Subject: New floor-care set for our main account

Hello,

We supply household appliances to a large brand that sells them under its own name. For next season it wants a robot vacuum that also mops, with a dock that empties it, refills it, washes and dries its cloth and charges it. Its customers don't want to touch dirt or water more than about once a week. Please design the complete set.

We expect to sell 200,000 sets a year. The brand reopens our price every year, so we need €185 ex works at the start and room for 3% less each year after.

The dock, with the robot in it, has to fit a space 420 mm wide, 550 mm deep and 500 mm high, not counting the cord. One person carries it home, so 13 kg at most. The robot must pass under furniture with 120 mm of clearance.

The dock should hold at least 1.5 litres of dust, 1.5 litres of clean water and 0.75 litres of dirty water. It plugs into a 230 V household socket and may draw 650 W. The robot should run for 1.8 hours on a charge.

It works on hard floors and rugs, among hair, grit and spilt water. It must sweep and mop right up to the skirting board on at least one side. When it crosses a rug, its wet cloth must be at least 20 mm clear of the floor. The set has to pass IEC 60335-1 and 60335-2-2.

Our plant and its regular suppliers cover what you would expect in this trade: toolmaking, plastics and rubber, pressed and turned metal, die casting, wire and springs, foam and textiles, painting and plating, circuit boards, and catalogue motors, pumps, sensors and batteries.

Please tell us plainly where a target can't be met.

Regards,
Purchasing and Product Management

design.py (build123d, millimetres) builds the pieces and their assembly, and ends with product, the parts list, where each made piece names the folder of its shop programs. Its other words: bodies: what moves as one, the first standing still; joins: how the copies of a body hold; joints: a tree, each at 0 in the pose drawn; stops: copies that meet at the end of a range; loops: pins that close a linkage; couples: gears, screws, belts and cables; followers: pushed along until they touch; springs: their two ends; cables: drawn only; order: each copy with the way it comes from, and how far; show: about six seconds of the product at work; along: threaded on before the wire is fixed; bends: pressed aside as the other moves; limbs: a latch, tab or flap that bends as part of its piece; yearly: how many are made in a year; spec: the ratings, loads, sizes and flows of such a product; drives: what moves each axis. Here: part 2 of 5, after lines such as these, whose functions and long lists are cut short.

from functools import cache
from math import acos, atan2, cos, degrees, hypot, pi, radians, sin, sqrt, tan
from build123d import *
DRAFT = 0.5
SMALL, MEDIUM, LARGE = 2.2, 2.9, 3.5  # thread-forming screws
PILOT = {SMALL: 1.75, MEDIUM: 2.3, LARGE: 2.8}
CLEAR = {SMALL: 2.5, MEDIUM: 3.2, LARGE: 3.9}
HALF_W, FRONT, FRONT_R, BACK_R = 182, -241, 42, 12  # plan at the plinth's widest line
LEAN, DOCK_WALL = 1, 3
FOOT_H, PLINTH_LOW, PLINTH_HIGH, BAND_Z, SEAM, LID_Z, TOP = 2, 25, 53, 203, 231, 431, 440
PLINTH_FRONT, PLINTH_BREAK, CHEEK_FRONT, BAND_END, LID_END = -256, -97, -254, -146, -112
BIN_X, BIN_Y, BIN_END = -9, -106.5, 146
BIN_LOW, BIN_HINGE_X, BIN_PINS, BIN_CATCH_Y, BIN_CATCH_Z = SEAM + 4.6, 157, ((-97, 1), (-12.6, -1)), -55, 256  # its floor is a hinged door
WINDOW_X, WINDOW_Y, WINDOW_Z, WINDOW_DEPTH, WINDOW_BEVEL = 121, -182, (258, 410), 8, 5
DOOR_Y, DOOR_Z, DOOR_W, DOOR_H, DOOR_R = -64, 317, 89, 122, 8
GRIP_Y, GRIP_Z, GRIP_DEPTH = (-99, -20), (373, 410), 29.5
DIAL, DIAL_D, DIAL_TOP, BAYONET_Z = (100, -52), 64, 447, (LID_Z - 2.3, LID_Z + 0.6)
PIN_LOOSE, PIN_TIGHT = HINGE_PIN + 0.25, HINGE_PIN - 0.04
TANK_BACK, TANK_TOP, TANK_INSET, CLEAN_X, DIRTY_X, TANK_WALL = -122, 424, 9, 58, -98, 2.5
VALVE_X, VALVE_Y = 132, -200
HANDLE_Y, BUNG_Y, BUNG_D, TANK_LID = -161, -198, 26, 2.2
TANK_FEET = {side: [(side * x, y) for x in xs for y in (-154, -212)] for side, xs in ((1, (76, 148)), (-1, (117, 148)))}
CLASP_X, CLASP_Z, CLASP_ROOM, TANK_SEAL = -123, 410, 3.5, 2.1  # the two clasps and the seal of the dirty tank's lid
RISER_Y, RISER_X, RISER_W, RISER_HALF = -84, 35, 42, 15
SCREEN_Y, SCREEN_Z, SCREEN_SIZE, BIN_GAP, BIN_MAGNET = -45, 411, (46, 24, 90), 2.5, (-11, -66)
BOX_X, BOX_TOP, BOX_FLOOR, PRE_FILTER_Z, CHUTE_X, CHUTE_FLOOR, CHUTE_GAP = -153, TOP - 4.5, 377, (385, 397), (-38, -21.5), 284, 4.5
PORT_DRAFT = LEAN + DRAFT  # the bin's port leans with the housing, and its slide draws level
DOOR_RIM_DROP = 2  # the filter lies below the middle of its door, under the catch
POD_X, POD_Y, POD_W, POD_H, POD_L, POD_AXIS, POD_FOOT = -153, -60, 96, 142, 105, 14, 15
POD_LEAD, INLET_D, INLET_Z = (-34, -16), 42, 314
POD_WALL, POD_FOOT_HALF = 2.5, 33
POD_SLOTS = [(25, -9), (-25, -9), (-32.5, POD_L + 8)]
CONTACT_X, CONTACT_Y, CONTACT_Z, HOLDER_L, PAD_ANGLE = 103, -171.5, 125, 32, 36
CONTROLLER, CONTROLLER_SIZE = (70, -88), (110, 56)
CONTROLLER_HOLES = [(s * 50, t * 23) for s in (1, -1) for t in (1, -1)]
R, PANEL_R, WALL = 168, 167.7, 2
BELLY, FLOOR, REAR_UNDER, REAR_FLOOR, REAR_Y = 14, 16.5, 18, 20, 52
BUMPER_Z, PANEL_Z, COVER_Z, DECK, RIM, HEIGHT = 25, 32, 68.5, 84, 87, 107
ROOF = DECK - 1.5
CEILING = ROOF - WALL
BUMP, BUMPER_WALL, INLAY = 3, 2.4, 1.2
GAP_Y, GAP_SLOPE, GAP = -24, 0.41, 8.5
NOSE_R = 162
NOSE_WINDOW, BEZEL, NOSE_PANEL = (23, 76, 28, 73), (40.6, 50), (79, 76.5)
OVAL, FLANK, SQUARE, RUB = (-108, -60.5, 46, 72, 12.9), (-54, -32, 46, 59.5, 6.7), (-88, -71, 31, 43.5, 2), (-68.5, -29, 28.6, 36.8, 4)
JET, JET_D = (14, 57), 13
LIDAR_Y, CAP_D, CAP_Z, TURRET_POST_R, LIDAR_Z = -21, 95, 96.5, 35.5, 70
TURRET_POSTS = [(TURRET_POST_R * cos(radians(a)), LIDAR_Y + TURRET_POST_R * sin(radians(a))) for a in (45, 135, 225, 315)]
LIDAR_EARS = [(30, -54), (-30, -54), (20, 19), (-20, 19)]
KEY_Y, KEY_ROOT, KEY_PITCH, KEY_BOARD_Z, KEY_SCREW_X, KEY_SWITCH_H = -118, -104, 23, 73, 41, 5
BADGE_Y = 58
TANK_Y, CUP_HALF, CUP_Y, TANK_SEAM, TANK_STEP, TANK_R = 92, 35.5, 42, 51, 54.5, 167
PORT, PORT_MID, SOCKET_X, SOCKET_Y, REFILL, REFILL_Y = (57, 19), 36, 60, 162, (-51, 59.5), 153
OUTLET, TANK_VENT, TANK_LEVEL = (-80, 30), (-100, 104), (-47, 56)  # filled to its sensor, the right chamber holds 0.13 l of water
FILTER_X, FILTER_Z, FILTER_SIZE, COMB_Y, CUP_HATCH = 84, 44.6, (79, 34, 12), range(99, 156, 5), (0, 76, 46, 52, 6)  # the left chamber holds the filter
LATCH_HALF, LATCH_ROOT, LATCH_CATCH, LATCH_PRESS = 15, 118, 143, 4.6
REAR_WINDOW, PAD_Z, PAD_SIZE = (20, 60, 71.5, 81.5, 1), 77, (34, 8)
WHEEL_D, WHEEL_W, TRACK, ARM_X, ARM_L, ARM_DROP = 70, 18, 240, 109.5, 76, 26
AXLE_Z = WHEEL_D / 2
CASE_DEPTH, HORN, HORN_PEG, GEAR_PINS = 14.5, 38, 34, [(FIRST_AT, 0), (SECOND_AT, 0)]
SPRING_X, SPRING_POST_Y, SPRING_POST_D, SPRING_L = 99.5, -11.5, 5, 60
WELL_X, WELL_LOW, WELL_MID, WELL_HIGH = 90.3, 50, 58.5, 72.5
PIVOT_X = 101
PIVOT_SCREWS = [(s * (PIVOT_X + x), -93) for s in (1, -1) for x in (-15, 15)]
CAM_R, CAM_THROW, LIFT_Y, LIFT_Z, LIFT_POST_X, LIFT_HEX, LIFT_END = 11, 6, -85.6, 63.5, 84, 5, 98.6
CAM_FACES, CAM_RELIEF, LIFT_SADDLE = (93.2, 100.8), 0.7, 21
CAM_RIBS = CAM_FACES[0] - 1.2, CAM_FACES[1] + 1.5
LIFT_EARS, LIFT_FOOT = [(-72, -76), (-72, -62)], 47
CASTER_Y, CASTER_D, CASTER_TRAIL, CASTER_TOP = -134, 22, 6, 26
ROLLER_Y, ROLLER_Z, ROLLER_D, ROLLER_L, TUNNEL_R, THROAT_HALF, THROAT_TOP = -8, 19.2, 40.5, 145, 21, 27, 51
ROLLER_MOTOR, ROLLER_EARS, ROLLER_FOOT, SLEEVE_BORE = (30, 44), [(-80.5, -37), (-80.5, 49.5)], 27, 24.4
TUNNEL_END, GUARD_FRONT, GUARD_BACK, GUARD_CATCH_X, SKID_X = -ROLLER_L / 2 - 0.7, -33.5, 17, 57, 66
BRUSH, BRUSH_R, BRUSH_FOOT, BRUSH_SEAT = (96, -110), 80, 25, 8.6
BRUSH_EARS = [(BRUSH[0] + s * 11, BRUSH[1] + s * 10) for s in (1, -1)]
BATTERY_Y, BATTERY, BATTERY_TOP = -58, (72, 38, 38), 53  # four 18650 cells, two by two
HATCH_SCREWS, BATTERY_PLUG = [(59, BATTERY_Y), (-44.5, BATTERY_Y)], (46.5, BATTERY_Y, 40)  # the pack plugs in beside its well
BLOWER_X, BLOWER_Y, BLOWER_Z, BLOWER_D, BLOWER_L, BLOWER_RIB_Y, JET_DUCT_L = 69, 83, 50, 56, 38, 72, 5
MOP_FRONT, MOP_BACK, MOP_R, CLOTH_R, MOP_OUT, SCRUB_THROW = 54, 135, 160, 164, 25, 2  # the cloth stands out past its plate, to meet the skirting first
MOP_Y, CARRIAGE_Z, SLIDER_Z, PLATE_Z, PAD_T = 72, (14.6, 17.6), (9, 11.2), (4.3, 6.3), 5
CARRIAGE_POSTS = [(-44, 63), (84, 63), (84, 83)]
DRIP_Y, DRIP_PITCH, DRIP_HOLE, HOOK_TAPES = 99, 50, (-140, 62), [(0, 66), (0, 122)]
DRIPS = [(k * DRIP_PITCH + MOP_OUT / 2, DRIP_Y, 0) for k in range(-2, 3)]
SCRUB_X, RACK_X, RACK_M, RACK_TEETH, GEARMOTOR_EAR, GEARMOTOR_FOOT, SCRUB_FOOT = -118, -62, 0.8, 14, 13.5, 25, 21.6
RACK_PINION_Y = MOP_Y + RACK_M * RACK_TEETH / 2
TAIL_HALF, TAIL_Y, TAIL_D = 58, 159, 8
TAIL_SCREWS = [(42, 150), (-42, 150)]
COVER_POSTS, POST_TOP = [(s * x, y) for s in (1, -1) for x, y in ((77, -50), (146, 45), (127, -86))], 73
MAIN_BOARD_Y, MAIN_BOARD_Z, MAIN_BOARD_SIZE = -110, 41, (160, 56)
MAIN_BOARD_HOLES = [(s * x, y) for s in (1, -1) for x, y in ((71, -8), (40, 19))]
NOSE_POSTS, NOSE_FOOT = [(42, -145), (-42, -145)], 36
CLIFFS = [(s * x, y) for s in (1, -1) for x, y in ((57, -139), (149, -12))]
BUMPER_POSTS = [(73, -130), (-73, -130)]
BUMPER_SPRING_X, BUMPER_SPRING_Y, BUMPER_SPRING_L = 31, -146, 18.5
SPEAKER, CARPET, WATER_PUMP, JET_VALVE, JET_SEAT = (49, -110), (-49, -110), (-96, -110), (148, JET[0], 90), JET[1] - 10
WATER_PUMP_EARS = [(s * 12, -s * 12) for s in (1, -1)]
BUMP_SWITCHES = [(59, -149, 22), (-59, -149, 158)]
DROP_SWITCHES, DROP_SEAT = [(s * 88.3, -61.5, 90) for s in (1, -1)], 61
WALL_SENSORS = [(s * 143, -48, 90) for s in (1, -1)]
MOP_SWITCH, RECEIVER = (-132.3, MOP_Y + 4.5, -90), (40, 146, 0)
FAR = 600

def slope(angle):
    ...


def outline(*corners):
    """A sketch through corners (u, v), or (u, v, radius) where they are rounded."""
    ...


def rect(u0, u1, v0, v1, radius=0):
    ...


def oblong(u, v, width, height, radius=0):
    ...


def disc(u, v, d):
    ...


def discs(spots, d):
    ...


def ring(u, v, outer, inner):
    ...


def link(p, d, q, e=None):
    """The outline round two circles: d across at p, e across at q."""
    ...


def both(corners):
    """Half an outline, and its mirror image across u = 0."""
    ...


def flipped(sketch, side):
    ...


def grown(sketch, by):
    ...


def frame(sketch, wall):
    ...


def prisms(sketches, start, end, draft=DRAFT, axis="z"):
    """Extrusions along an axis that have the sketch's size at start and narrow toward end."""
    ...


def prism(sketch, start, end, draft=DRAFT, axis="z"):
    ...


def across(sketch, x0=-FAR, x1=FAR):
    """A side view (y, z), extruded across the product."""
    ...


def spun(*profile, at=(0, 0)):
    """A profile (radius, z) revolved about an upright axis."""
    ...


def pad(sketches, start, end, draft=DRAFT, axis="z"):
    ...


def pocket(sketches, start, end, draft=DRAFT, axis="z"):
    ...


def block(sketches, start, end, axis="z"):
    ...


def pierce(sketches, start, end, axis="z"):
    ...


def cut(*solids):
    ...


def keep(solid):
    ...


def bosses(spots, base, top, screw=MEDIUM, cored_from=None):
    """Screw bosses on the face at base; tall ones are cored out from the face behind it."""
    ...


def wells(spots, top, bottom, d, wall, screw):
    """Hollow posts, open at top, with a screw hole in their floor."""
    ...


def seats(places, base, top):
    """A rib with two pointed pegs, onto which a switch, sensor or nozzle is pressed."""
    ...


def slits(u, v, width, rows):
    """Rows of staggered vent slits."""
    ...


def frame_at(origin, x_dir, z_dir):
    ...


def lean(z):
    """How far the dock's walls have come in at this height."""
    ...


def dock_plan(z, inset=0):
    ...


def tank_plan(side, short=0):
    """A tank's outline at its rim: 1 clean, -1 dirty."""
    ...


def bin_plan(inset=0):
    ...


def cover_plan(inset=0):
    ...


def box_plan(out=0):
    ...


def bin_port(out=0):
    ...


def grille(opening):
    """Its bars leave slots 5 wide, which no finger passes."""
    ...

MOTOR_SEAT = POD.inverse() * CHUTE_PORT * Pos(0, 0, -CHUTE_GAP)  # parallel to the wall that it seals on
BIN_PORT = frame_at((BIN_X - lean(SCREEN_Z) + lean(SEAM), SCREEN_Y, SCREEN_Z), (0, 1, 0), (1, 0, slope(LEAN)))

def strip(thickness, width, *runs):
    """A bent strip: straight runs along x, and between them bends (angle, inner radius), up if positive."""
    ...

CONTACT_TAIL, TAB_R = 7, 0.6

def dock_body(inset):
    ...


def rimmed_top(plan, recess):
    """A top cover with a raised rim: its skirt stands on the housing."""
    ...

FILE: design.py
def make_filter_cover():
    """Its rim and ribs bear the suction; its seal plugs the filter box."""
    with BuildPart() as cover:
        block(cover_plan(0.3), TOP - 3, TOP - 1.2)
        pad(frame(box_plan(-2.03), 1.6), TOP - 2.5, TOP - 12)
        pad([rect(x - 0.65, x + 0.65, LID_END + 11, -18.5) for x in range(BOX_X + 22, BOX_X + 111, 22)], TOP - 2.5, TOP - 12)
    return cover.part


def make_cover_seal():
    with BuildPart() as seal:
        block(frame(box_plan(0.9), 2.95), 0, 4)
    return seal.part


def chute_plan(out=0):
    return rect(CHUTE_X[0] - out, CHUTE_X[1] + out, POD_Y - 28 - out, POD_Y + 28 + out, 3 + out)


@cache
def box_room():
    return prism(box_plan(), BOX_TOP, BOX_FLOOR) + prism(chute_plan(), BOX_FLOOR, CHUTE_FLOOR)


def make_filter_box():
    """Air from the bin enters over the pre-filter, which lies on ribs, and goes down the chute to the motor."""
    with BuildPart() as box:
        pad(box_plan(2.5), BOX_TOP, BOX_FLOOR - 2.5)
        pad(chute_plan(2.5), BOX_FLOOR, CHUTE_FLOOR - 2.5)
        add(prism(bin_port(5.5), -DOCK_WALL - BIN_GAP, -7.5, 0).moved(BIN_PORT))  # face for the gasket, parallel to the housing
        cut(box_room())
        pad([rect(BOX_X + 6, CHUTE_X[0] - 2, y - 0.8, y + 0.8) for y in range(POD_Y - 34, POD_Y + 35, 17)], BOX_FLOOR - 0.3, PRE_FILTER_Z[0])
        pierce(bin_port(-1).moved(Pos(SCREEN_Y, SCREEN_Z)), BIN_X - 14, BIN_X, "x")
        pierce(disc(POD_Y, INLET_Z, INLET_D), CHUTE_X[0] - 4, CHUTE_X[0] + 2, "x")
    return box.part


def catch_gap():
    """The gap in the door's U-shaped catch: a finger presses its outer leg down."""
    v = DOOR_H / 2
    return across(outline((v - 4.5, 0), (v - 4.25, 15.5), (v - 2.1, 15.5), (v - 1.85, 0)), -15, 15)


def make_filter_door():
    """z points into the dock."""
    tab = lambda d: link((0, 27), d, (0, DOOR_H))
    free = lambda u, v, w, h: v < 8 or abs(u) - w / 2 > 17.5 or (v < 22 and hypot(max(abs(u) - w / 2, 0), v - 24) > 19)
    v, rim = DOOR_H / 2, oblong(0, -DOOR_RIM_DROP, DOOR_W - 1, DOOR_H - 1 - 2 * DOOR_RIM_DROP, DOOR_R - 0.5)
    hook = outline((1 - v, DOCK_WALL), (-v - 1.2, DOCK_WALL), (-v - 1.2, 3.8), (1 - v, 8))
    catch = outline((v - 6.1, DOCK_WALL), (v - 5.9, 17), (v - 0.65, 17), (v - 0.5, 8), (v + 1.2, 3.8), (v + 1.2, DOCK_WALL))
    with BuildPart() as door:
        block(oblong(0, 0, DOOR_W, DOOR_H, DOOR_R), 0, DOCK_WALL)
        pad(frame(rim, 1.8), DOCK_WALL, 12)
        add([across(hook, -8, 8), across(catch) & prism(rect(-13.5, 13.5, 0, FAR), DOCK_WALL, 17, LEAN)])
        cut(catch_gap())
        pierce([rect(s * 13.5, s * 15, v - 4, v) for s in (1, -1)] + [rect(-15, 15, v - 0.4, v)], 0, DOCK_WALL)
        pierce([oblong(*slit) for slit in slits(0, -3, 75, 29) if free(*slit)], 0, DOCK_WALL)
        pierce((tab(32) - tab(30)) & oblong(0, 0, DOOR_W, DOOR_H - 10), 0, 0.8)  # seam of the latch
        pocket(disc(0, 27, 23), 0, 1.2, 55)  # its thumb dish
    return door.part


@cache
def pod_room():
    return prism(oblong(0, 0, POD_W - 2 * POD_WALL, POD_H - 2 * POD_WALL, 7.5), 0, POD_L - POD_WALL, LEAN)


def make_motor_housing():
    """z runs from its mouth, at the exhaust filter, to its inlet."""
    sole = lambda z, up=0: (-POD_H / 2 + z * slope(LEAN) + up, z)
    with BuildPart() as pod:
        pad(oblong(0, 0, POD_W, POD_H, 10), 0, POD_L, LEAN)
        cut(pod_room())
        add(across(outline(sole(-POD_FOOT), sole(0), sole(0, POD_WALL), sole(-POD_FOOT, POD_WALL))) & prism(rect(-POD_FOOT_HALF, POD_FOOT_HALF, -FAR, 0), 0, -POD_FOOT))
        add(across(outline(sole(POD_L), sole(POD_L + 13), sole(POD_L + 13, 2.3), sole(POD_L, 2.7))) & prism(rect(-37.5, POD_FOOT_HALF, -FAR, 0), POD_L, POD_L + 13))
        pad(ring(0, POD_AXIS, 53, 46), POD_L - 0.5, POD_L + 4, LEAN)  # seat of the gasket
        cut(prism(disc(0, 0, 76), 0, 6, 0).moved(MOTOR_SEAT))
        pad(ring(0, POD_AXIS, 66, 61), POD_L - 2, POD_L - 12)  # seat of the motor
        pierce([grille(disc(0, 0, INLET_D)).moved(Pos(0, POD_AXIS)), disc(*POD_LEAD, 6)], POD_L - 3, POD_L + 1)  # inlet and lead
        pierce([link((u, z), CLEAR[LARGE], (u, z + (12 if z > 0 else -12))) for u, z in POD_SLOTS], -POD_H / 2 - 1, -POD_H / 2 + 6, "y")
    return pod.part


def make_motor_cap():
    """Welded tight all round: its plate to the housing's rim and, where it straddles the foot, its lip to the floor."""
    floor = -POD_H / 2 + POD_WALL
    with BuildPart() as cap:
        block(rect(-POD_W / 2, POD_W / 2, -POD_H / 2 + 0.5, POD_H / 2, 10) - rect(-POD_FOOT_HALF - 0.2, POD_FOOT_HALF + 0.2, -FAR, floor), -2.2, 0)
        pad(frame(rect(-POD_W / 2 + 2.6, POD_W / 2 - 2.6, floor, POD_H / 2 - 2.6, 7.4), 2), 0, 6, LEAN)
        pad(ring(0, POD_AXIS, 66, 61), 0, 10)
        pierce([disc(0, POD_AXIS, 40), *(oblong(-4, POD_AXIS + v, 56, 7, 3) for v in (-39, 39))], -3, 1)
    return cap.part


def make_motor_mount():
    with BuildPart() as mount:
        add(spun((21.5, 0), (30.7, 0), (30.7, 10), (26, 10), (26, 4), (21.5, 4)))
    return mount.part


# ---------------------------------------------------------------- dock: tanks and bin
def clasp_edges():
    """The front and the back edge of the dirty tank's lid, each with the way that is outward."""
    box = tank_plan(-1).bounding_box()
    return (box.min.Y, -1), (box.max.Y, 1)


def clasp_windows():
    return prisms([rect(CLASP_X - 7, CLASP_X + 7, edge + out, edge - out * 2.2) for edge, out in clasp_edges()], CLASP_Z, TANK_TOP + TANK_LID, -DRAFT)


def make_tank(side):
    """The dirty tank is a little shorter and lower, for its lid's clasps and seal."""
    plan, top, widest = (tank_plan(side), TANK_TOP, TANK_TOP) if side > 0 else (tank_plan(side, CLASP_ROOM), TANK_TOP - TANK_SEAL, CLASP_Z)
    with BuildPart() as tank:
        pad(plan, widest, SEAM)
        if side < 0:
            pad(plan, widest, top)
            for edge, out in clasp_edges():
                barb = outline((edge - out * (CLASP_ROOM + 0.5), CLASP_Z), (edge - out * 0.8, CLASP_Z), (edge - out * 0.85, CLASP_Z + 0.8), (edge - out * (CLASP_ROOM + 0.5), CLASP_Z + 7))
                add(across(barb) & prism(rect(CLASP_X - 6, CLASP_X + 6, -FAR, FAR), CLASP_Z, top, 2))
        pocket(grown(plan, -TANK_WALL), top, SEAM + TANK_WALL)
        pad(disc(side * VALVE_X, VALVE_Y, 19), SEAM + 1, SEAM + 9)  # valve seat
        pierce(disc(side * VALVE_X, VALVE_Y, 14), SEAM, SEAM + 9)
        pad([ring(x, y, 12, 8.1) for x, y in TANK_FEET[side]], SEAM, SEAM - 12.5)  # it stands on these, with its valve clear of the table
    return tank.part


def tank_well_room(side):
    return prism(grown(tank_plan(side), 0.9), LID_Z - DOCK_WALL, SEAM + 1)


def make_tank_well(side):
    """Walls the tank off from the motor and the wiring; it is open toward the window."""
    with BuildPart() as well:
        pad(grown(tank_plan(side), 3.4), LID_Z - DOCK_WALL, SEAM + 1)
        cut(tank_well_room(side))
        pocket(flipped(rect(WINDOW_X - 2.5, FAR, -FAR, WINDOW_Y + 2.5), side), SEAM, LID_Z)
    return well.part


def tank_x(side):
    return tank_plan(side).bounding_box().center().X


def make_tank_lid(side):
    """The clean tank's is welded on; the dirty tank's comes off when its two clasps are lifted."""
    plan, dish = tank_plan(side), oblong(tank_x(side), HANDLE_Y + 5, 52, 46, 8)
    with BuildPart() as lid:
        block(plan, TANK_TOP, TANK_TOP + TANK_LID)
        pad(frame(grown(tank_plan(side, CLASP_ROOM * (side < 0)), -TANK_WALL - 0.3), 1.6), TANK_TOP, TANK_TOP - 5)
        pad(dish, TANK_TOP, TANK_TOP - 22, LEAN)  # room for the fingers under the handle
        pocket(grown(dish, -2), TANK_TOP + TANK_LID, TANK_TOP - 20, LEAN)
        pierce(disc(tank_x(side) - side * 6, BUNG_Y, BUNG_D), TANK_TOP, TANK_TOP + TANK_LID)
        if side < 0:
            pad([rect(CLASP_X - 12, CLASP_X + 12, edge, edge - out * 1.8) for edge, out in clasp_edges()], TANK_TOP, CLASP_Z - 5)
            cut(*clasp_windows())
    return lid.part


def make_tank_seal():
    with BuildPart() as seal:
        block(frame(tank_plan(-1, CLASP_ROOM), TANK_WALL + 0.3), 0, 3)
    return seal.part


def make_tank_handle():
    with BuildPart() as handle:
        pad(oblong(0, 0, 64, 13, 3), 0, 3.6, 8)
    return handle.part


def make_bung():
    """Shuts the filling hole; air passes by its bore."""
    r = BUNG_D / 2
    with BuildPart() as bung:
        add(spun((0.75, 2.5), (r + 3, 2.5), (r + 3, 0), (r + 0.4, 0), (r + 0.3, -4), (r - 0.6, -7), (r - 2.4, -7), (r - 2.6, 0), (0.75, 0)))
        pad(oblong(0, 7, 16, 2.6, 1.2), 2.5, 8, 2)
    return bung.part


@cache
def bin_room():
    return prism(bin_plan(2.5), BIN_LOW, LID_Z - 2.2, LEAN)


def bin_pin_holes(d):
    return [prism(disc(BIN_HINGE_X, BIN_LOW, d), -way * FAR, y + way * 20.5, 0, "y") for y, way in BIN_PINS]


def make_bin():
    wall = lambda z: (z - BIN_LOW) * slope(LEAN)
    barb = outline((1, BIN_CATCH_Z), (-2, BIN_CATCH_Z), (-2, BIN_CATCH_Z - 0.8), (1, BIN_CATCH_Z - 6))
    lug = link((BIN_HINGE_X, BIN_LOW), 6, (BIN_END - 1.7, BIN_LOW + 28), 1.6) + outline((BIN_END - 1, BIN_LOW), (BIN_HINGE_X, BIN_LOW), (BIN_END - 1.7, BIN_LOW + 28))
    with BuildPart() as dust:
        pad(bin_plan(), BIN_LOW, LID_Z + 0.3, LEAN)
        # port, seat of the magnet, barb and hinge lugs of the door
        add([prism(plan, BIN_GAP, end, -PORT_DRAFT).moved(BIN_PORT) for plan, end in ((bin_port(2.8), 16), (disc(*BIN_MAGNET, 23.6), 14))])
        add(prism(barb, 0, -FAR, 0, "y") & prism(rect(BIN_CATCH_Y - 6, BIN_CATCH_Y + 6, 0, FAR), 1, -3, LEAN, "x"))
        add([prism(lug, 0, -FAR, 0, "y") & prism(rect(0, FAR, y + way * at, y + way * (at + 2.6)), BIN_LOW, BIN_LOW + end) for y, way in BIN_PINS for at in (5.4, 10.8) for end in (30, -4)])
        cut(bin_room(), *bin_pin_holes(PIN_LOOSE), *(solid.moved(BIN_PORT) for solid in (prism(bin_port(), BIN_GAP, 20, PORT_DRAFT), prism(disc(*BIN_MAGNET, 20.2), 0, 4.6, 0), prism(disc(*BIN_MAGNET, 18.5), 4.6, 12.9, PORT_DRAFT))))
        pad(rect(wall(LID_Z) + 1.5, 75, -71.8, -69.8), LID_Z - 2, 388)  # baffle: the dirt falls out before the air turns back to the screen
        pierce(disc(*DIAL, 36.4) + oblong(*DIAL, 9.2, 40), LID_Z - 3, LID_Z + 1)  # bayonet of the odour dial
    return dust.part


def pipe_plan(inset=0):
    return oblong(RISER_X, RISER_Y, RISER_W - 2 * inset, 2 * RISER_HALF - 2 - 2 * inset, 6 - inset)


def make_bin_pipe():
    """Leads the dirt to the top of the bin, to whose front wall its two webs are welded."""
    with BuildPart() as pipe:
        pad(pipe_plan(), BIN_LOW, 385)
        add([web & bin_room() for web in prisms([rect(x - 1.6, x + 1.6, BIN_Y, RISER_Y - RISER_HALF + 3) for x in (RISER_X - 11, RISER_X + 11)], BIN_LOW, 320)])
        pocket(pipe_plan(2.2), BIN_LOW, 385)
    return pipe.part


def catch_back():
    """The inner face of the bin door's catch, from its foot to its tip."""
    return [(-0.5, SEAM + 2.5), (-0.7, BIN_CATCH_Z + 3), (-4.5, BIN_CATCH_Z + 9)]


def make_bin_door():
    """Falls open on its hinge when a finger pulls its catch off the bin's barb."""
    y, z, top = BIN_CATCH_Y, BIN_CATCH_Z, SEAM + 2.5
    catch = outline((-2.6, SEAM), (3, SEAM), (3, top), *catch_back(), (-6.3, z + 9), (-2.5, z + 3))
    knuckle = disc(BIN_HINGE_X, BIN_LOW, 6) + outline((BIN_END - 4, SEAM), (BIN_HINGE_X + 3.06, SEAM), (BIN_HINGE_X + 2.98, BIN_LOW + 0.4), (BIN_HINGE_X - 2.98, BIN_LOW + 0.4), (BIN_END + 0.3, top), (BIN_END - 4, top))
    with BuildPart() as door:
        block(bin_plan() + rect(BIN_END - 10, BIN_HINGE_X - 3, *(end for end, _ in BIN_PINS)), SEAM, top)
        pad([rect(6, 140, y - 0.8, y + 0.8), frame(bin_plan(4.8), 1.8) - grown(pipe_plan(), 3) - rect(RISER_X - 24, RISER_X + 24, BIN_Y, RISER_Y)], top - 0.3, SEAM + 11)
        add(prism(catch, 0, -FAR, 0, "y") & prism(rect(y - 12, y + 12, 0, FAR), 4, -8, LEAN, "x"))
        add([prism(knuckle, 0, -FAR, 0, "y") & prism(rect(0, FAR, end + way * a, end + way * b), SEAM, SEAM + 9) for end, way in BIN_PINS for a, b in ((0, 5), (13.8, 20.5))])
        pierce(rect(y - 6.5, y + 6.5, z - 8, z), -4, 0, "x")
        pierce(pipe_plan(2.2), SEAM, top)
        cut(*bin_pin_holes(PIN_TIGHT))
    return door.part


def make_door_seal():
    """Lies under the rims of the bin and of its pipe."""
    with BuildPart() as seal:
        block(frame(bin_plan(0.1), 4) + (rect(RISER_X - 22.5, RISER_X + 22.5, BIN_Y + 2, RISER_Y + RISER_HALF + 0.5, 6) - pipe_plan(2.2)), 0, 3)
    return seal.part


def bin_side():
    """All that lies inboard of the bin's leaning end wall."""
    x = lambda z: BIN_END - (z - BIN_LOW) * slope(LEAN)
    return prism(outline((0, 0), (x(0), 0), (x(FAR), FAR), (0, FAR)), -FAR, FAR, 0, "y")


@cache
def bin_face_body(inset=0):
    front, back = lambda z: BIN_Y + 0.5 + lean(SEAM) - lean(z), lambda z: -lean(z) - 0.05
    plan = grown(outline((front(SEAM), SEAM + 0.4), (back(SEAM), SEAM + 0.4), (back(LID_Z), LID_Z + 0.3), (front(LID_Z), LID_Z + 0.3)), -inset)
    return (prism(plan, BIN_END - 4, HALF_W, axis="x") & dock_body(inset)) - bin_side()


def hinge_room():  # the bin's open door rests on its far edge
    return prism(rect(BIN_Y + 3.2, -6.3, SEAM, SEAM + 5), BIN_END - 1, BIN_HINGE_X + 13, axis="x")


def make_bin_face():
    grip = lambda i: grown(outline((GRIP_Y[0], GRIP_Z[1], 4), (GRIP_Y[0], GRIP_Z[0], 18), (GRIP_Y[1], GRIP_Z[0], 18), (GRIP_Y[1], GRIP_Z[1], 4)), i)
    x = HALF_W - lean(GRIP_Z[0])
    with BuildPart() as face:
        add(bin_face_body())
        cut(bin_face_body(2.5))
        add(prism(grip(2.3), x, x - GRIP_DEPTH - 2.3, 3, "x") & dock_body(1))
        pocket(grip(0), x, x - GRIP_DEPTH, 3, "x")
        y, z = BIN_Y + 0.5 + lean(SEAM) - lean(LID_Z) + 11, LID_Z + 0.3 - 11
        cut(across(ring(y, z, 25, 23) & rect(-FAR, y, z, FAR), BIN_END, HALF_W) - dock_body(0.6))  # seam of its rounded corner
        add([(rib & dock_body(1)) - bin_side() for rib in prisms([rect(y - 0.9, y + 0.9, 270, 365) for y in (-92, -17)], x, BIN_END - 5, axis="x")])  # welded to the bin
        cut(hinge_room())
    return face.part


def finger_room():
    return prism(rect(GRIP_Y[0] + 13, GRIP_Y[1] - 13, GRIP_Z[1] - 17, GRIP_Z[1] - 1), 0, 21, 2)


def make_bin_handle():
    """The bar in the grip bridges 21 of room for the fingers; z points out of the bin."""
    bar, out = rect(GRIP_Y[0] + 7, GRIP_Y[1] - 7, GRIP_Z[1] - 16, GRIP_Z[1] - 2, 3), GRIP_DEPTH - 2.5
    with BuildPart() as handle:
        pad(bar, 0, out)
        pocket(grown(bar, -2.2), 0, out - 2.2)
        cut(finger_room())
    return handle.part


def make_bin_lid():
    plan = dock_plan(LID_Z) & rect(BIN_X - 3, FAR, LID_END + 2.5, 0)
    with BuildPart() as lid:
        rimmed_top(plan, dock_plan(LID_Z, 5))
        seam = rect(BIN_X - 4, FAR, -94.5, -93.5)
        pierce(seam, TOP - 0.7, TOP + 1)
        cut(prism(seam, LID_Z, TOP, 0) - prism(dock_plan(LID_Z, 0.6), LID_Z, TOP, LEAN))  # it runs down the side
        pad(disc(*DIAL, 44.4), TOP - 3, LID_Z + 0.3)
        pocket(disc(*DIAL, 40), TOP - 1.3, LID_Z, LEAN)
        pierce(frame(rect(DIAL[0] - 42, 160, -92, -16, 14), 0.8) + oblong(152, DIAL[1], 10, 2), TOP - 1.8, TOP - 1)  # seam and mark of the odour dial
    return lid.part


def make_dial():
    r, base = DIAL_D / 2, TOP - 1.3
    with BuildPart() as dial:
        add(spun((r, base), (r - 0.05, base + 1.3), (r - 4.5, DIAL_TOP - 2.5), (r - 5, DIAL_TOP, 1), (r - 9, DIAL_TOP), (r - 9.5, DIAL_TOP - 0.7), (r - 10, DIAL_TOP), (0, DIAL_TOP),
                 (0, DIAL_TOP - 2.4), (r - 7, DIAL_TOP - 2.4), (r - 2.4, base)))
        pad(ring(0, 0, 36.4, 32) + (ring(0, 0, 39.7, 34) & oblong(0, 0, 40, 8)), DIAL_TOP - 2, LID_Z - 4.5, LEAN)
        pierce(ring(0, 0, 44, 35.4) & oblong(0, 0, 44, 9), *BAYONET_Z)  # two lugs turn under the bin's top
        pad(ring(0, 0, 48, 44), DIAL_TOP - 2, base + 2, LEAN)  # presses on the gasket
        pad([rect(15.85, 17, -0.6, 0.6).moved(Rot(0, 0, a)) for a in range(30, 360, 60)], DIAL_TOP - 2, DIAL_TOP - 8)  # ribs that grip the cartridge
    return dial.part


def make_controller():
    with BuildPart() as board:
        block(oblong(0, 0, *CONTROLLER_SIZE, 2), 0, 1.6)
        pierce(discs(CONTROLLER_HOLES, 3.2), 0, 1.6)
    return board.part


# ---------------------------------------------------------------- robot: chassis
def gap_y(z, behind=0):
    """The slanted end of the bumper; the body begins GAP behind it."""
    return GAP_Y + (z - BUMPER_Z) * GAP_SLOPE + behind


def ahead_of_gap(behind=0):
    return across(outline((gap_y(0, behind), 0), (gap_y(HEIGHT, behind), HEIGHT), (-FAR, HEIGHT), (-FAR, 0)))


def between(y0, y1):
    return prism(rect(-FAR, FAR, y0, y1), -50, 200, 0)

@cache
def wheel_well(side, wall=0):
    """The room for a wheel and its arm, open below; with wall, the housing over it."""
    x, outer = WELL_X, TRACK / 2 + WHEEL_W / 2 + 2.5
    rooms = [(outline((x, 38), (outer, 38), (outer, -37), (147, -39), (147, -62), (141.5, -71.5), (ARM_X + 2, -71.5), (ARM_X + 2, -86), (x, -86)), WELL_LOW),
             (rect(x, ARM_X + 2, -64, 38), WELL_MID), (rect(ARM_X - 1, outer, -34, 34), WELL_HIGH), (rect(PIVOT_X - 15.3, PIVOT_X + 15.3, -ARM_L - 2.25, -ARM_L + 2.25), AXLE_Z + 2.05)]
    solids = [prism(flipped(grown(plan, wall), side), BELLY, top + wall) for plan, top in rooms]
    return solids[0].fuse(*solids[1:])


@cache
def tunnel(wall=0):
    """The room for the roller and the throat behind it, open below."""
    r, x = TUNNEL_R + wall, WELL_X - WALL - 0.2
    arch = disc(ROLLER_Y, ROLLER_Z, 2 * r) + outline((ROLLER_Y - r - 0.3, BELLY), (ROLLER_Y + r + 0.3, BELLY), (ROLLER_Y + r - 0.1, ROLLER_Z + 3), (ROLLER_Y - r + 0.1, ROLLER_Z + 3))
    throat = prism(rect(-THROAT_HALF - wall, THROAT_HALF + wall, ROLLER_Y - wall, CUP_Y - 2.5 * (wall == 0) - 3 * (wall > 0)), BELLY, THROAT_TOP + wall)
    return (across(arch) & prism(rect(TUNNEL_END - wall, x + wall, -FAR, FAR), BELLY, 60)) + throat


def battery_well(wall=0):
    x, y, top = BATTERY_PLUG
    return prism(oblong(0, BATTERY_Y, BATTERY[0] + 3 + 2 * wall, BATTERY[1] + 2 + 2 * wall, 3 + wall), BELLY, BATTERY_TOP + wall) + prism(rect(0, x + 7.5 + wall, y - 11 - wall, y + 11 + wall, 2 + wall), BELLY, top + wall)


def drive_notch():
    """The roller's square end comes up through the tunnel's end wall; the gearbox covers the notch."""
    return across(link((ROLLER_Y, ROLLER_Z), 12, (ROLLER_Y, 0), 12.8), TUNNEL_END - WALL - 0.01, TUNNEL_END + 1)


def caster_well(wall=0):
    return prism(disc(0, CASTER_Y, 41 + 2 * wall), BELLY, CASTER_TOP + 1 + wall)


def mop_room():
    return prism(disc(0, 0, 2 * TANK_R - 4.4) & rect(-FAR, FAR, REAR_Y + WALL, FAR), 10, REAR_UNDER)


def saddle(y, z, d, width, base):
    """An upright rib with a bed that opens upward, seen from the side."""
    return outline((y - width / 2, base), (y + width / 2, base), (y + width / 2 - 0.8, z), (y - width / 2 + 0.8, z)) - disc(y, z, d)


def spring_notches():
    return prisms([rect(s * BUMPER_SPRING_X - 4.6, s * BUMPER_SPRING_X + 4.6, -170, -155.9) for s in (1, -1)], FLOOR, 30, -DRAFT)


def horn_slots():
    return prisms([rect(s * 92, s * 105, -85.5, -56.5) for s in (1, -1)], WELL_LOW - 0.5, WELL_MID + 4, -DRAFT)


def flank_step():
    """The chassis steps in where the bumper laps it."""
    return ahead_of_gap(GAP) & prism(ring(0, 0, 2 * R + 8, 2 * NOSE_R - 2) & rect(-FAR, FAR, -30, FAR), BELLY, 40, 0)


def make_chassis():
    r = R - 0.4
    with BuildPart() as chassis:
        add(spun((0, BELLY), (NOSE_R - 0.4, BELLY), (NOSE_R, REAR_FLOOR), (NOSE_R - 0.1, 27), (NOSE_R - 2, 27), (NOSE_R - 2.3, FLOOR), (0, FLOOR)) & between(-FAR, -19))
        add(spun((0, BELLY), (r - 3.5, BELLY), (r, REAR_UNDER), (r, REAR_FLOOR), (r - 0.1, PANEL_Z), (r - 2.1, PANEL_Z), (r - 2.3, REAR_FLOOR), (r - 4.5, FLOOR), (0, FLOOR)) & between(-19, REAR_Y + 1))
        add(spun((r - 2.3, REAR_FLOOR - 1), (r - 0.6, REAR_FLOOR - 1), (r - 0.6, REAR_FLOOR), (r, REAR_FLOOR), (r - 0.1, PANEL_Z), (r - 2.1, PANEL_Z), (r - 2.3, REAR_FLOOR)) & between(REAR_Y + 1, TANK_Y - 0.5))
        cut(flank_step())
        add(spun((NOSE_R - 2.6, BELLY), (NOSE_R + 0.2, BELLY), (NOSE_R - 0.4, 80), (NOSE_R - 1.9, 80)) & prism(rect(-FAR, FAR, -31, 7), 0, 81))
        add(prism(disc(0, 0, 2 * TANK_R) & rect(-FAR, FAR, REAR_Y, FAR), REAR_FLOOR, 10) - prism(rect(-FAR, FAR, 0, REAR_Y + 8), 0, BELLY, 0))  # raised floor and skirt over the mop
        cut(mop_room())
        pocket(rect(-TAIL_HALF - 0.3, TAIL_HALF + 0.3, 140, FAR), 9, REAR_UNDER)
        # housings for wheels, roller, battery and caster
        add([wheel_well(1, WALL), wheel_well(-1, WALL), tunnel(WALL), battery_well(WALL), caster_well(WALL)])
        cut(wheel_well(1), wheel_well(-1), tunnel(), battery_well(), caster_well())
        cut(drive_notch())
        pierce(rect(-WELL_X + WALL + 0.1, TUNNEL_END - WALL, ROLLER_Y - 13.5, 21), BELLY, FLOOR)  # the gearbox's nose
        pierce(rect(-THROAT_HALF, THROAT_HALF, CUP_Y - 4, CUP_Y - 1), BELLY, FLOOR)  # the guard's sill swings through here
        pierce([rect(s * GUARD_CATCH_X - 7.3, s * GUARD_CATCH_X + 7.3, *span) for s in (1, -1) for span in ((GUARD_FRONT - 2.3, GUARD_FRONT + 2), (GUARD_BACK - 0.3, GUARD_BACK + 5.5))], BELLY, FLOOR)  # the guard's hooks and catches
        add([across(outline((GUARD_FRONT - 44, BELLY + 0.3), (GUARD_FRONT - 4.2, BELLY + 0.3), (GUARD_FRONT - 4.4, 4.6), (GUARD_FRONT - 7, 4.6))) & prism(oblong(s * SKID_X, 0, 2.2, FAR), BELLY + 0.3, 0) for s in (1, -1)])  # skids lift the guard over a threshold
        add(across(disc(ROLLER_Y, ROLLER_Z, 2 * TUNNEL_R + 1) - disc(ROLLER_Y, ROLLER_Z, 16.1)) & prism(rect(78, 80, -FAR, FAR), ROLLER_Z, 60, -DRAFT))  # bed of the roller's bush
        cut(*horn_slots())
        pad([disc(s * SPRING_X, SPRING_POST_Y, SPRING_POST_D + 0.2) for s in (1, -1)], WELL_MID + 1, CEILING - 1)  # spring posts: ribs brace their feet, and the top cover holds their tips
        pad([oblong(s * SPRING_X, SPRING_POST_Y, 1.8, 26) + oblong(s * SPRING_X, SPRING_POST_Y, 14, 1.8) for s in (1, -1)], WELL_MID + 1, AXLE_Z + HORN_PEG - 4)
        pad(disc(0, CASTER_Y, 13.6), CASTER_TOP + 2, 34, LEAN)
        block(disc(0, CASTER_Y, 13.6), CASTER_TOP + 0.1, CASTER_TOP + 2)
        pocket(disc(0, CASTER_Y, 9.3), CASTER_TOP, CASTER_TOP + 6.3, LEAN)
        pierce(disc(0, CASTER_Y, 5.2), CASTER_TOP, 35)
        # bay of the tank
        bay = outline((CUP_HALF + 0.6, CUP_Y - 2), (CUP_HALF + 3, CUP_Y - 2), (CUP_HALF + 3, TANK_Y - 2.9), (138, TANK_Y - 2.9), (138, TANK_Y - 0.5), (CUP_HALF + 0.6, TANK_Y - 0.5))
        add([prism(flipped(bay, s), FLOOR - 0.5, 68) - mop_room() for s in (1, -1)])
        pierce(link(OUTLET, 10, (OUTLET[0], 70), 11.4), TANK_Y - 4, TANK_Y, "y")  # bed of the water coupling
        pierce(outline((FILTER_X - 44.9, 70), (FILTER_X - 44.4, 23), (FILTER_X + 44.4, 23), (FILTER_X + 44.9, 70)), TANK_Y - 3.5, TANK_Y, "y")  # way to the blower
        add(prism(saddle(BLOWER_X, BLOWER_Z, BLOWER_D + 4, 60, REAR_FLOOR - 0.5) & rect(0, FAR, 0, 38), 0, FAR, 0, "y") & prism(oblong(0, BLOWER_RIB_Y, FAR, 2.6), REAR_FLOOR - 1, 60))
        add([across(saddle(LIFT_Y, LIFT_Z, 9.2, LIFT_SADDLE, FLOOR - 0.5)) & prism(rect(s * LIFT_POST_X - 1.4, s * LIFT_POST_X + 1.4, -FAR, FAR), FLOOR - 1, 70) for s in (1, -1)])
        # mounts
        wells(COVER_POSTS, BELLY, POST_TOP, 10.6, 1.8, MEDIUM)
        bosses(PIVOT_SCREWS + BRUSH_EARS, FLOOR, BRUSH_FOOT)
        bosses(HATCH_SCREWS + BUMPER_POSTS + [(WATER_PUMP[0] + x, WATER_PUMP[1] + y) for x, y in WATER_PUMP_EARS], FLOOR, BRUSH_FOOT, SMALL)
        bosses(ROLLER_EARS, FLOOR, ROLLER_FOOT)
        bosses(NOSE_POSTS, FLOOR, NOSE_FOOT, MEDIUM, BELLY)
        bosses(LIFT_EARS, FLOOR, LIFT_FOOT, MEDIUM, BELLY)
        bosses([(x, MAIN_BOARD_Y + y) for x, y in MAIN_BOARD_HOLES], FLOOR, MAIN_BOARD_Z, MEDIUM, BELLY)
        bosses(LIDAR_EARS[:2], BATTERY_TOP + WALL, LIDAR_Z, MEDIUM, BATTERY_TOP)
        bosses(LIDAR_EARS[2:], THROAT_TOP + WALL, LIDAR_Z, MEDIUM, THROAT_TOP)
        bosses([(RACK_X + s * GEARMOTOR_EAR, RACK_PINION_Y) for s in (1, -1)], REAR_FLOOR, GEARMOTOR_FOOT, SMALL)
        bosses(CARRIAGE_POSTS, REAR_UNDER, CARRIAGE_Z[0] - 0.2, SMALL)
        pad(discs(CARRIAGE_POSTS, 5), REAR_FLOOR - 0.5, 22.4)
        pierce(discs(CARRIAGE_POSTS, PILOT[SMALL]), BELLY, 23)
        pierce(discs(PIVOT_SCREWS, PILOT[MEDIUM]) + discs(HATCH_SCREWS + BUMPER_POSTS, PILOT[SMALL]), BELLY, FLOOR)
        pad([oblong(x, y, 15.8, 11.8, 1.5) for x, y in CLIFFS] + [disc(*SPEAKER, 31.8), disc(*CARPET, 19.8)], FLOOR - 0.3, FLOOR + 3, LEAN)
        seat = [oblong(x, y, 11.92, 7.92, 0.3) for x, y in CLIFFS] + [disc(*SPEAKER, 28.3), disc(*CARPET, 15.6)]
        pierce(seat, FLOOR, FLOOR + 2.4)
        pocket(seat, FLOOR + 2.4, FLOOR + 3, -30)
        pad([rect(s * BUMPER_SPRING_X - 5.2, s * BUMPER_SPRING_X + 5.2, -156, BUMPER_SPRING_Y + 2) - rect(s * BUMPER_SPRING_X - 3.3, s * BUMPER_SPRING_X + 3.3, -160, BUMPER_SPRING_Y) for s in (1, -1)], FLOOR - 0.3, 24)
        cut(*spring_notches())
        pad([rect(s * 162.4, s * 165.5, 9.4, 11.8) for s in (1, -1)] + [disc(s * 160.4, 22.5, 3.4) for s in (1, -1)], PANEL_Z, FLOOR - 0.1, -LEAN)  # stops of the side panels
        pad([rect(s * 140, s * 143.6, 82.3, 84.5) for s in (1, -1)] + [disc(s * 144.3, 73.5, 3.4) for s in (1, -1)], PANEL_Z, REAR_FLOOR - 0.1, -LEAN)
        add([spun((r - 4, REAR_FLOOR - 0.5), (r - 2.15, REAR_FLOOR - 0.5), (r - 2.4, 43), (r - 3.75, 43)) & prism(rect(s * 100, s * FAR, 82.3, TANK_Y - 0.5), REAR_FLOOR - 0.5, 43) for s in (1, -1)])  # behind their rounded corners
        pad(oblong(BLOWER_X - 14, BLOWER_Y - BLOWER_L - JET_DUCT_L - 1.3, 8, 2.2), 44, FLOOR - 0.3, -DRAFT)  # stop of the blower
        seats(DROP_SWITCHES, FLOOR, DROP_SEAT)
        seats(WALL_SENSORS, WELL_LOW + WALL, WELL_LOW + WALL + 0.5)
        seats([JET_VALVE], FLOOR, JET_SEAT)
        seats([MOP_SWITCH], REAR_FLOOR, REAR_FLOOR + 0.5)
        seats(DRIPS, REAR_UNDER, REAR_UNDER - 0.5)
        pierce([oblong(x, y, 9, 5) for x, y in CLIFFS] + [disc(*BRUSH, 12), disc(*CARPET, 13)] + [oblong(SPEAKER[0] + k * 4.6, SPEAKER[1], 3, 24 - 2 * k * k, 1.4) for k in range(-2, 3)], BELLY, FLOOR)
        pierce([rect(SCRUB_X - 12, SCRUB_X + MOP_OUT + 12, REAR_Y + 3, TANK_Y - 3, 3), disc(RACK_X, RACK_PINION_Y, 7), oblong(*DRIP_HOLE, 5, 10, 2.4)], REAR_UNDER, REAR_FLOOR)
        bosses(TAIL_SCREWS, REAR_UNDER, 12.5, SMALL)
        pierce(oblong(*BATTERY_PLUG[:2], 10, 14), BATTERY_PLUG[2], BATTERY_PLUG[2] + WALL)  # the battery's socket
        pierce([oblong(s * 132, -62, 17, 9, 2) for s in (1, -1)], WELL_LOW, WELL_LOW + WALL)  # the wheel leads pass with their plugs on
    return chassis.part


def make_battery_hatch():
    with BuildPart() as hatch:
        block(oblong(0, BATTERY_Y, 98, 45, 4) + rect(0, HATCH_SCREWS[0][0] + 4.5, BATTERY_Y - 14, BATTERY_Y + 14, 4), BELLY - 2, BELLY)
        pad([oblong(s * 20, BATTERY_Y, 1.6, 36) for s in (1, -1)], BELLY, BELLY + 0.8)
        pierce(discs(HATCH_SCREWS, CLEAR[SMALL]), BELLY - 2, BELLY)
    return hatch.part


def make_pivot_cap():
    """Its two prongs hold the arm's pivot pin up in the chassis."""
    with BuildPart() as cap:
        block(outline(*both([(19.5, -21.5, 4), (19.5, 3, 2), (10.6, 3), (10.6, -10.5)])), -2, 0)
        pad([oblong(s * 13, 0, 3.8, 3.9) for s in (1, -1)], 0, AXLE_Z - 2.05 - BELLY)
        pierce(discs([(x - PIVOT_X, y + ARM_L) for x, y in PIVOT_SCREWS[:2]], CLEAR[MEDIUM]), -2, 0)
    return cap.part


# ---------------------------------------------------------------- robot: covers
def cover_room():
    r = PANEL_R
    inside = spun((0, COVER_Z), (r - 2.1, COVER_Z), (r - 2.3, RIM - 3.2), (163.8, RIM - 2), (159, RIM - 2), (158.4, CEILING), (0, CEILING))
    return inside - (ahead_of_gap(GAP) & prism(disc(0, 0, 2 * R), CEILING, HEIGHT, 0))


def make_top_cover():
    r, skirt = PANEL_R, prism(ring(0, 0, 2 * R + 4, 2 * R - 12), 0, HEIGHT, 0)
    with BuildPart() as cover:
        add(spun((0, COVER_Z), (0, ROOF), (156.5, ROOF), (157.3, RIM), (164.5, RIM), (r - 0.2, RIM - 2), (r, COVER_Z)))
        cut(cover_room(), ahead_of_gap(GAP) & prism(ring(0, 0, 2 * R + 4, 312), 0, HEIGHT, 0))
        add(spun((155, ROOF), (NOSE_R - 0.3, ROOF), (NOSE_R - 0.3, CEILING), (155, CEILING)) & between(-FAR, 7))  # ledge under the bumper
        pocket(rect(-LATCH_HALF - 0.6, LATCH_HALF + 0.6, 156.4, FAR), COVER_Z - 1, RIM + 1, 0)  # notch for the tank's latch
        bosses(COVER_POSTS, CEILING, POST_TOP)
        bosses([(s * KEY_SCREW_X, KEY_Y) for s in (1, -1)], CEILING, KEY_BOARD_Z, SMALL)
        pocket([rect(s * CAM_RIBS[0], s * CAM_RIBS[1], LIFT_Y - 6, LIFT_Y + 6) for s in (1, -1)], CEILING, CEILING + CAM_RELIEF, 30)  # the cams' lobes swing through here
        # ribs that trap the lift shaft and its cams, the blower and the tank
        pad([oblong(s * LIFT_POST_X, LIFT_Y, 2, 10) for s in (1, -1)], CEILING + 0.3, LIFT_Z + 4.65)
        pad([oblong(s * CAM_RIBS[0], LIFT_Y, 1.8, 8) for s in (1, -1)], CEILING + CAM_RELIEF, LIFT_Z + 6)
        pad([oblong(s * CAM_RIBS[1], LIFT_Y, 2, 8) for s in (1, -1)], CEILING + CAM_RELIEF, LIFT_Z - 2)
        pad(oblong(BLOWER_X, BLOWER_RIB_Y, 24, 2), CEILING + 0.3, BLOWER_Z + BLOWER_D / 2 + 1.7)
        pad([disc(s * SPRING_X, SPRING_POST_Y, SPRING_POST_D + 3.6) for s in (1, -1)], CEILING + 0.3, CEILING - 5.5)  # sockets of the spring posts
        cut(*(spun((0, CEILING), (2.48, CEILING), (2.5, CEILING - 3), (3.4, CEILING - 5.5), (0, CEILING - 5.5), at=(s * SPRING_X, SPRING_POST_Y)) for s in (1, -1)))
        pad([rect(s * 26 - 0.8, s * 26 + 0.8, 50, 140) for s in (1, -1)] + [rect(s * 90 - 0.8, s * 90 + 0.8, 96, 116) for s in (1, -1)], CEILING + 0.3, COVER_Z)
        block(rect(-12, 12, LATCH_CATCH, LATCH_CATCH + 2), CEILING + 0.3, 75.4)  # the latch's catch
        seats(BUMP_SWITCHES, CEILING, CEILING - 1.5)
        seats([RECEIVER], CEILING, CEILING - 2.5)
        pierce([disc(0, LIDAR_Y, 63), *discs(TURRET_POSTS, CLEAR[SMALL]), *key_slots(0.8)], CEILING, ROOF)
        cut(prism(rect(*REAR_WINDOW[:4]), 150, R, 0, "y") & skirt)
        for side in (1, -1):
            x = pad_place(side).position.X
            cut(prism(oblong(x, PAD_Z + 0.5, PAD_SIZE[0], PAD_SIZE[1] + 3), 110, R, 0, "y") & prism(oblong(0, 0, 60, 60), 0, 9, 0).moved(pad_place(side)))  # flat for the charging pad
            cut(prism(oblong(x - side, PAD_Z + 0.5, 12, PAD_SIZE[1] + 3), 120, R, 0, "y") & skirt)
            cut(prism(frame(oblong(x - side / 2, PAD_Z - 0.7, PAD_SIZE[0] + 3, 13.4, 2), 0.8), 110, R, 0, "y") - prism(disc(0, 0, 2 * r - 1), 0, HEIGHT, 0))  # seam of the pad's frame
    return cover.part


def make_deck():
    with BuildPart() as deck:
        add(spun((0, ROOF), (152, ROOF), (152, ROOF + 0.7), (150, DECK), (0, DECK)))
        pierce([disc(0, LIDAR_Y, 80), *key_slots(0.8)], ROOF, DECK)
    return deck.part


def pad_place(side):
    out = Vector(side * sin(radians(PAD_ANGLE)), cos(radians(PAD_ANGLE)), 0)
    return frame_at(out * (R - 1.3) + Vector(0, 0, PAD_Z), (0, 0, 1), out)


PAD_SHEET, PAD_TAB, PAD_NECK = 0.4, 6, 0.5


def make_charge_pad():
    """Its tab, bent in at one long edge, takes the lead."""
    with BuildPart() as plate:
        block(oblong(0, 0, PAD_SIZE[1], PAD_SIZE[0], 1), 0, PAD_SHEET)
        add([s.moved(Pos(PAD_SIZE[1] / 2, 0, 0)) for s in strip(PAD_SHEET, PAD_TAB, PAD_NECK, (-90, TAB_R), PAD_TAB)])
    return plate.part


def key_slots(play):
    return [oblong(k * KEY_PITCH, KEY_Y, 19 + play, 4.4 + play, 2) for k in (-1, 0, 1)]


def panel_plan():
    return outline(*both([(78, -160), (69, BADGE_Y)])) & disc(0, 0, 297)


def make_top_panel():
    with BuildPart() as panel:
        pad(panel_plan(), DECK, DECK + 1.6, 20)
        add(spun((39.5, DECK), (64, DECK), (64, DECK + 1.5), (63, DECK + 1.9), (52, DECK + 2.4), (42, DECK + 3.8), (39.5, DECK + 3.8), at=(0, LIDAR_Y)))
        pierce([disc(0, LIDAR_Y, 80), *key_slots(0.8)], DECK, DECK + 5)
        pierce(ring(0, -55, 174, 166) & rect(-40, 40, -FAR, KEY_Y), DECK + 1.2, DECK + 2)  # light arc
    return panel.part


def make_top_badge():
    with BuildPart() as badge:
        pad(outline(*both([(69, BADGE_Y + 0.3), (66, 80, 16), (26, 93, 90)])), DECK, DECK + 1.8, 8)
        pad(oblong(0, BADGE_Y + 3.2, 86, 4, 1.5), DECK + 1.5, DECK + 2.8, 10)
    return badge.part


def make_keypad():
    with BuildPart() as keys:
        block([oblong(0, KEY_ROOT + 3, 70, 6, 1), *(rect(k * KEY_PITCH - 10, k * KEY_PITCH + 10, KEY_Y - 3.2, KEY_ROOT + 1) for k in (-1, 0, 1))], CEILING - 1.5, CEILING)  # a leaf for each key
        pad(key_slots(0), CEILING, DECK + 2.8, 2)
        pad([disc(k * KEY_PITCH, KEY_Y, 3) for k in (-1, 0, 1)], CEILING - 1, KEY_BOARD_Z + KEY_SWITCH_H + 0.2)
    return keys.part


def make_turret_frame():
    with BuildPart() as turret:
        block(disc(0, LIDAR_Y, 86), CAP_Z + 0.8, CAP_Z + 2.8)
        pad(discs(TURRET_POSTS, 5), ROOF, CAP_Z + 1, -LEAN)
        pocket(discs(TURRET_POSTS, PILOT[SMALL] + 0.08), ROOF, ROOF + 6, LEAN)
    return turret.part


def make_turret_cap():
    r = CAP_D / 2
    with BuildPart() as cap:
        add(spun((r, CAP_Z), (r - 0.05, CAP_Z + 1), (r - 2.3, HEIGHT - 1.2, 1.5), (r - 7, HEIGHT - 1), (r - 7.5, HEIGHT - 1.7), (r - 8, HEIGHT - 0.8), (20, HEIGHT, 100), (0, HEIGHT),
                 (0, HEIGHT - 2.2), (20, HEIGHT - 2.2), (r - 4, HEIGHT - 3.3), (r - 2, CAP_Z)))
        pad([ring(0, 0, 76, 72.4), ring(0, 0, 30, 26.4)], HEIGHT - 2, CAP_Z + 2.8, LEAN)
    return cap.part


def drum(radius, low=0, high=HEIGHT):
    """The bumper's outside and what is parallel to it."""
    at = lambda z: radius - (z - BUMPER_Z) * slope(DRAFT)
    return spun((0, low), (at(low), low), (at(high), high), (0, high), at=(0, -BUMP))


def nose_window(side, by=0):
    x0, x1, z0, z1 = NOSE_WINDOW
    return rect(side * (x0 - by), side * (x1 + by), z0 - by, z1 + by, 10 + by)


def bezel_plan(by=0):
    return oblong(0, BEZEL[1], BEZEL[0] + 2 * by, BEZEL[0] + 2 * by, 8 + by)


def flank(side, shape, by=0):
    y0, y1, z0, z1, radius = shape
    return across(rect(y0 - by, y1 + by, z0 - by, z1 + by, max(radius + by, 0.5)), side * 100, side * 180)


def nose(sketch):
    return prism(sketch, -180, -130, 0, "y")


def bumper_room():
    inner = R - BUMPER_WALL
    return spun((0, BUMPER_Z), (inner, BUMPER_Z), (inner - (RIM - 3.6 - BUMPER_Z) * slope(DRAFT), RIM - 3.6), (163.6, RIM - 2.2), (159, RIM - 2.2), (158.8, DECK - 1.2), (0, DECK - 1.2), at=(0, -BUMP))


def make_bumper():
    top = R - (RIM - 2.5 - BUMPER_Z) * slope(DRAFT)
    inlays = [(1, OVAL), (1, SQUARE), (1, FLANK), (-1, FLANK)]
    with BuildPart() as bumper:
        add(spun((R, BUMPER_Z), (top, RIM - 2.5), (164.5, RIM), (157.3, RIM), (157, DECK - 1.2), (157, BUMPER_Z), at=(0, -BUMP)) & ahead_of_gap())
        cut(bumper_room())
        add([(flank(s, RUB) & drum(R + 0.8)) - drum(R - 1) for s in (1, -1)])  # rubbing strips
        cut(*(s - drum(R - INLAY) for s in [nose(nose_window(1, 0.15)), nose(nose_window(-1, 0.15)), nose(bezel_plan(0.15)), *(flank(side, shape, 0.15) for side, shape in inlays)]))
        cut(nose(nose_window(1, -1.8)), nose(nose_window(-1, -1.8)), nose(bezel_plan(-1.8)), *(flank(side, shape, -1.8) for side, shape in inlays[1:]))
        cut(nose(frame(rect(-NOSE_PANEL[0], NOSE_PANEL[0], 0, NOSE_PANEL[1], 13), 0.8)) - drum(R - 0.5))  # seam of the nose panel
    return bumper.part


def strip_room(into=0):
    inner, top = R - BUMPER_WALL + into, BELLY - 0.4 - into
    return spun((0, BUMPER_Z), (inner, BUMPER_Z), (inner - 0.2, 17.4), (R - 5 + into, top), (0, top), at=(0, -BUMP))


def make_bumper_strip():
    """The dark lower edge of the bumper; its flange reaches under the chassis."""
    top = BELLY - 0.4
    with BuildPart() as edge:
        add(spun((R, BUMPER_Z), (R - 0.4, 17, 3), (R - 4, top - 2), (157, top - 2), (157, BUMPER_Z), at=(0, -BUMP)) & ahead_of_gap())
        cut(strip_room())
        block([link((x, y), 13, (x * 1.03, y - 9), 13) for x, y in BUMPER_POSTS], top - 2, top)
        add([prism(rect(s * BUMPER_SPRING_X - 4, s * BUMPER_SPRING_X + 4, -175, BUMPER_SPRING_Y - BUMPER_SPRING_L + 0.05), top, BUMPER_Z - 1) & strip_room(0.5) for s in (1, -1)])  # spring seats
        pierce([link((x, y), 4.2, (x, y - BUMP)) for x, y in BUMPER_POSTS], top - 2, top)
    return edge.part


def inlay(cutter):
    return (cutter & drum(R)) - drum(R - INLAY)


def make_inlay(side, shape):
    with BuildPart() as window:
        add(inlay(flank(side, shape)))
    return window.part


def nose_recess(side, by):
    x0, _, z0, z1 = NOSE_WINDOW
    return prism(rect(side * (x0 + 2.1 + by), side * (49 - by), z0 + 2.1 + by, z1 - 2.1 - by, 8 - by), -R - BUMP, -157 - by, 16, "y")


def make_nose_window(side):
    with BuildPart() as window:
        add(inlay(nose(nose_window(side))))
        add(nose_recess(side, 0) & drum(R - 0.4))
        cut(nose_recess(side, 1.4))
    return window.part


def bezel_funnel(by):
    return prism(oblong(0, BEZEL[1] + 1, 35 - 2 * by, 34 - 2 * by, 6.5 - by), -R - BUMP + 0.6 - by, -164 - by, 33, "y")


def make_bezel():
    with BuildPart() as bezel:
        add(inlay(nose(bezel_plan())))
        add(bezel_funnel(0) & drum(R - 0.4))
        cut(bezel_funnel(1.4))
        pierce(oblong(0, BEZEL[1] + 1.5, 20, 20, 3.5), -170, -160, "y")
    return bezel.part


def make_lens():
    with BuildPart() as lens:
        block(oblong(0, 0, 23, 23, 4), 0, 1)
    return lens.part


def make_rear_window():
    with BuildPart() as window:
        add(prism(grown(rect(*REAR_WINDOW[:4]), -0.05), 150, R, 0, "y") & prism(ring(0, 0, 2 * R - 0.9, 2 * R - 4.9), 60, 90, 0))
    return window.part


def make_side_panel(side):
    r = PANEL_R
    with BuildPart() as panel:
        add(spun((r, PANEL_Z + 0.1), (r, COVER_Z - 0.1), (r - 2, COVER_Z - 0.1), (r - 2, PANEL_Z + 0.1)) - ahead_of_gap(GAP))
        add([spun((r - 1.5, z), (r - 1.5, z - way * 2), (r - 3.7, z - way * 2), (r - 3.7, z + way * 2.5), (r - 2.4, z + way * 2.5), (r - 2.4, z)) & between(12, TANK_Y - 10)
             for z, way in ((PANEL_Z + 0.1, -1), (COVER_Z - 0.1, 1))])  # lips behind chassis and cover
        keep(prism(rect(0, side * FAR, -FAR, TANK_Y - 0.3), 0, HEIGHT, 0))
        keep(across(outline((-FAR, 0), (TANK_Y - 20, 0), (TANK_Y - 20, PANEL_Z), (TANK_Y - 0.2, PANEL_Z, 9), (TANK_Y - 0.2, HEIGHT), (-FAR, HEIGHT))))
        if side > 0:
            add(prism(disc(*JET, JET_D + 3), R, R - 5, 0, "x") & prism(disc(0, 0, 2 * r - 1), 0, HEIGHT, 0))
            pocket(disc(*JET, JET_D), R, R - 6, 28, "x")
            holes = [(31 + 7 * k + 3.5 * (row % 2), 41.5 + 3.2 * row) for row in range(8) for k in range(8)]
            pierce([oblong(y, z, max(5.4 - abs(y - 57) * 0.15, 1.6), 1.6) for y, z in holes], 130, R, "x")
    return panel.part


# ---------------------------------------------------------------- robot: dust cup and water tank
def cup_plan(inset=0):
    r = TANK_R - inset
    return (disc(0, 0, 2 * r) & outline(*both([(CUP_HALF - inset, CUP_Y + inset, 4 - inset), (CUP_HALF - inset, TANK_Y + inset), (132 - inset, TANK_Y + inset), (132 - inset, 200)])))


def cup_room(end):
    return prism(cup_plan(WALL), TANK_SEAM, end)


def cup_shell(end, way):
    """Body and lid meet at the seam. One partition keeps the water from the dust; the other is a comb that keeps fluff from the filter."""
    pad(cup_plan(), TANK_SEAM, end)
    cut(cup_room(end - way * WALL))
    add([prism(rect(s * (CUP_HALF - 1.8), s * CUP_HALF, TANK_Y + 1, 170), TANK_SEAM, end - way, -DRAFT) & prism(cup_plan(1), TANK_SEAM, end) for s in (1, -1)])
    pocket([oblong(CUP_HALF, y, 8, 2.8) for y in COMB_Y], TANK_SEAM, end - way * 5)
    cut(filter_notch())


def filter_notch():
    return prism(filter_window(), TANK_Y - 1, TANK_Y + 4, 0, "y")


def cup_mouth():
    return prism(outline(*both([(24, TANK_SEAM), (23.5, 29)])), CUP_Y - 2, CUP_Y + 4, 0, "y")


def filter_window(by=0):
    half, low, high = FILTER_SIZE[0] / 2 + by, FILTER_Z - FILTER_SIZE[1] / 2 - by, FILTER_Z + FILTER_SIZE[1] / 2 + by
    return outline(*both([(half - 0.3, low), (half, TANK_SEAM), (half - 0.2, high)])).moved(Pos(FILTER_X, 0))


def socket_plan(by=0):
    return oblong(SOCKET_X, PORT_MID, 38 + 2 * by, 25 + 2 * by, 12.4 + by)


def flap_room(play, depth):
    return prism(oblong(0, PORT_MID, PORT[0] - play, PORT[1] - play, 2), 150, R, 0, "y") & prism(ring(0, 0, 2 * (TANK_R - 1 + depth), 2 * (TANK_R - 1)), 0, HEIGHT, 0)
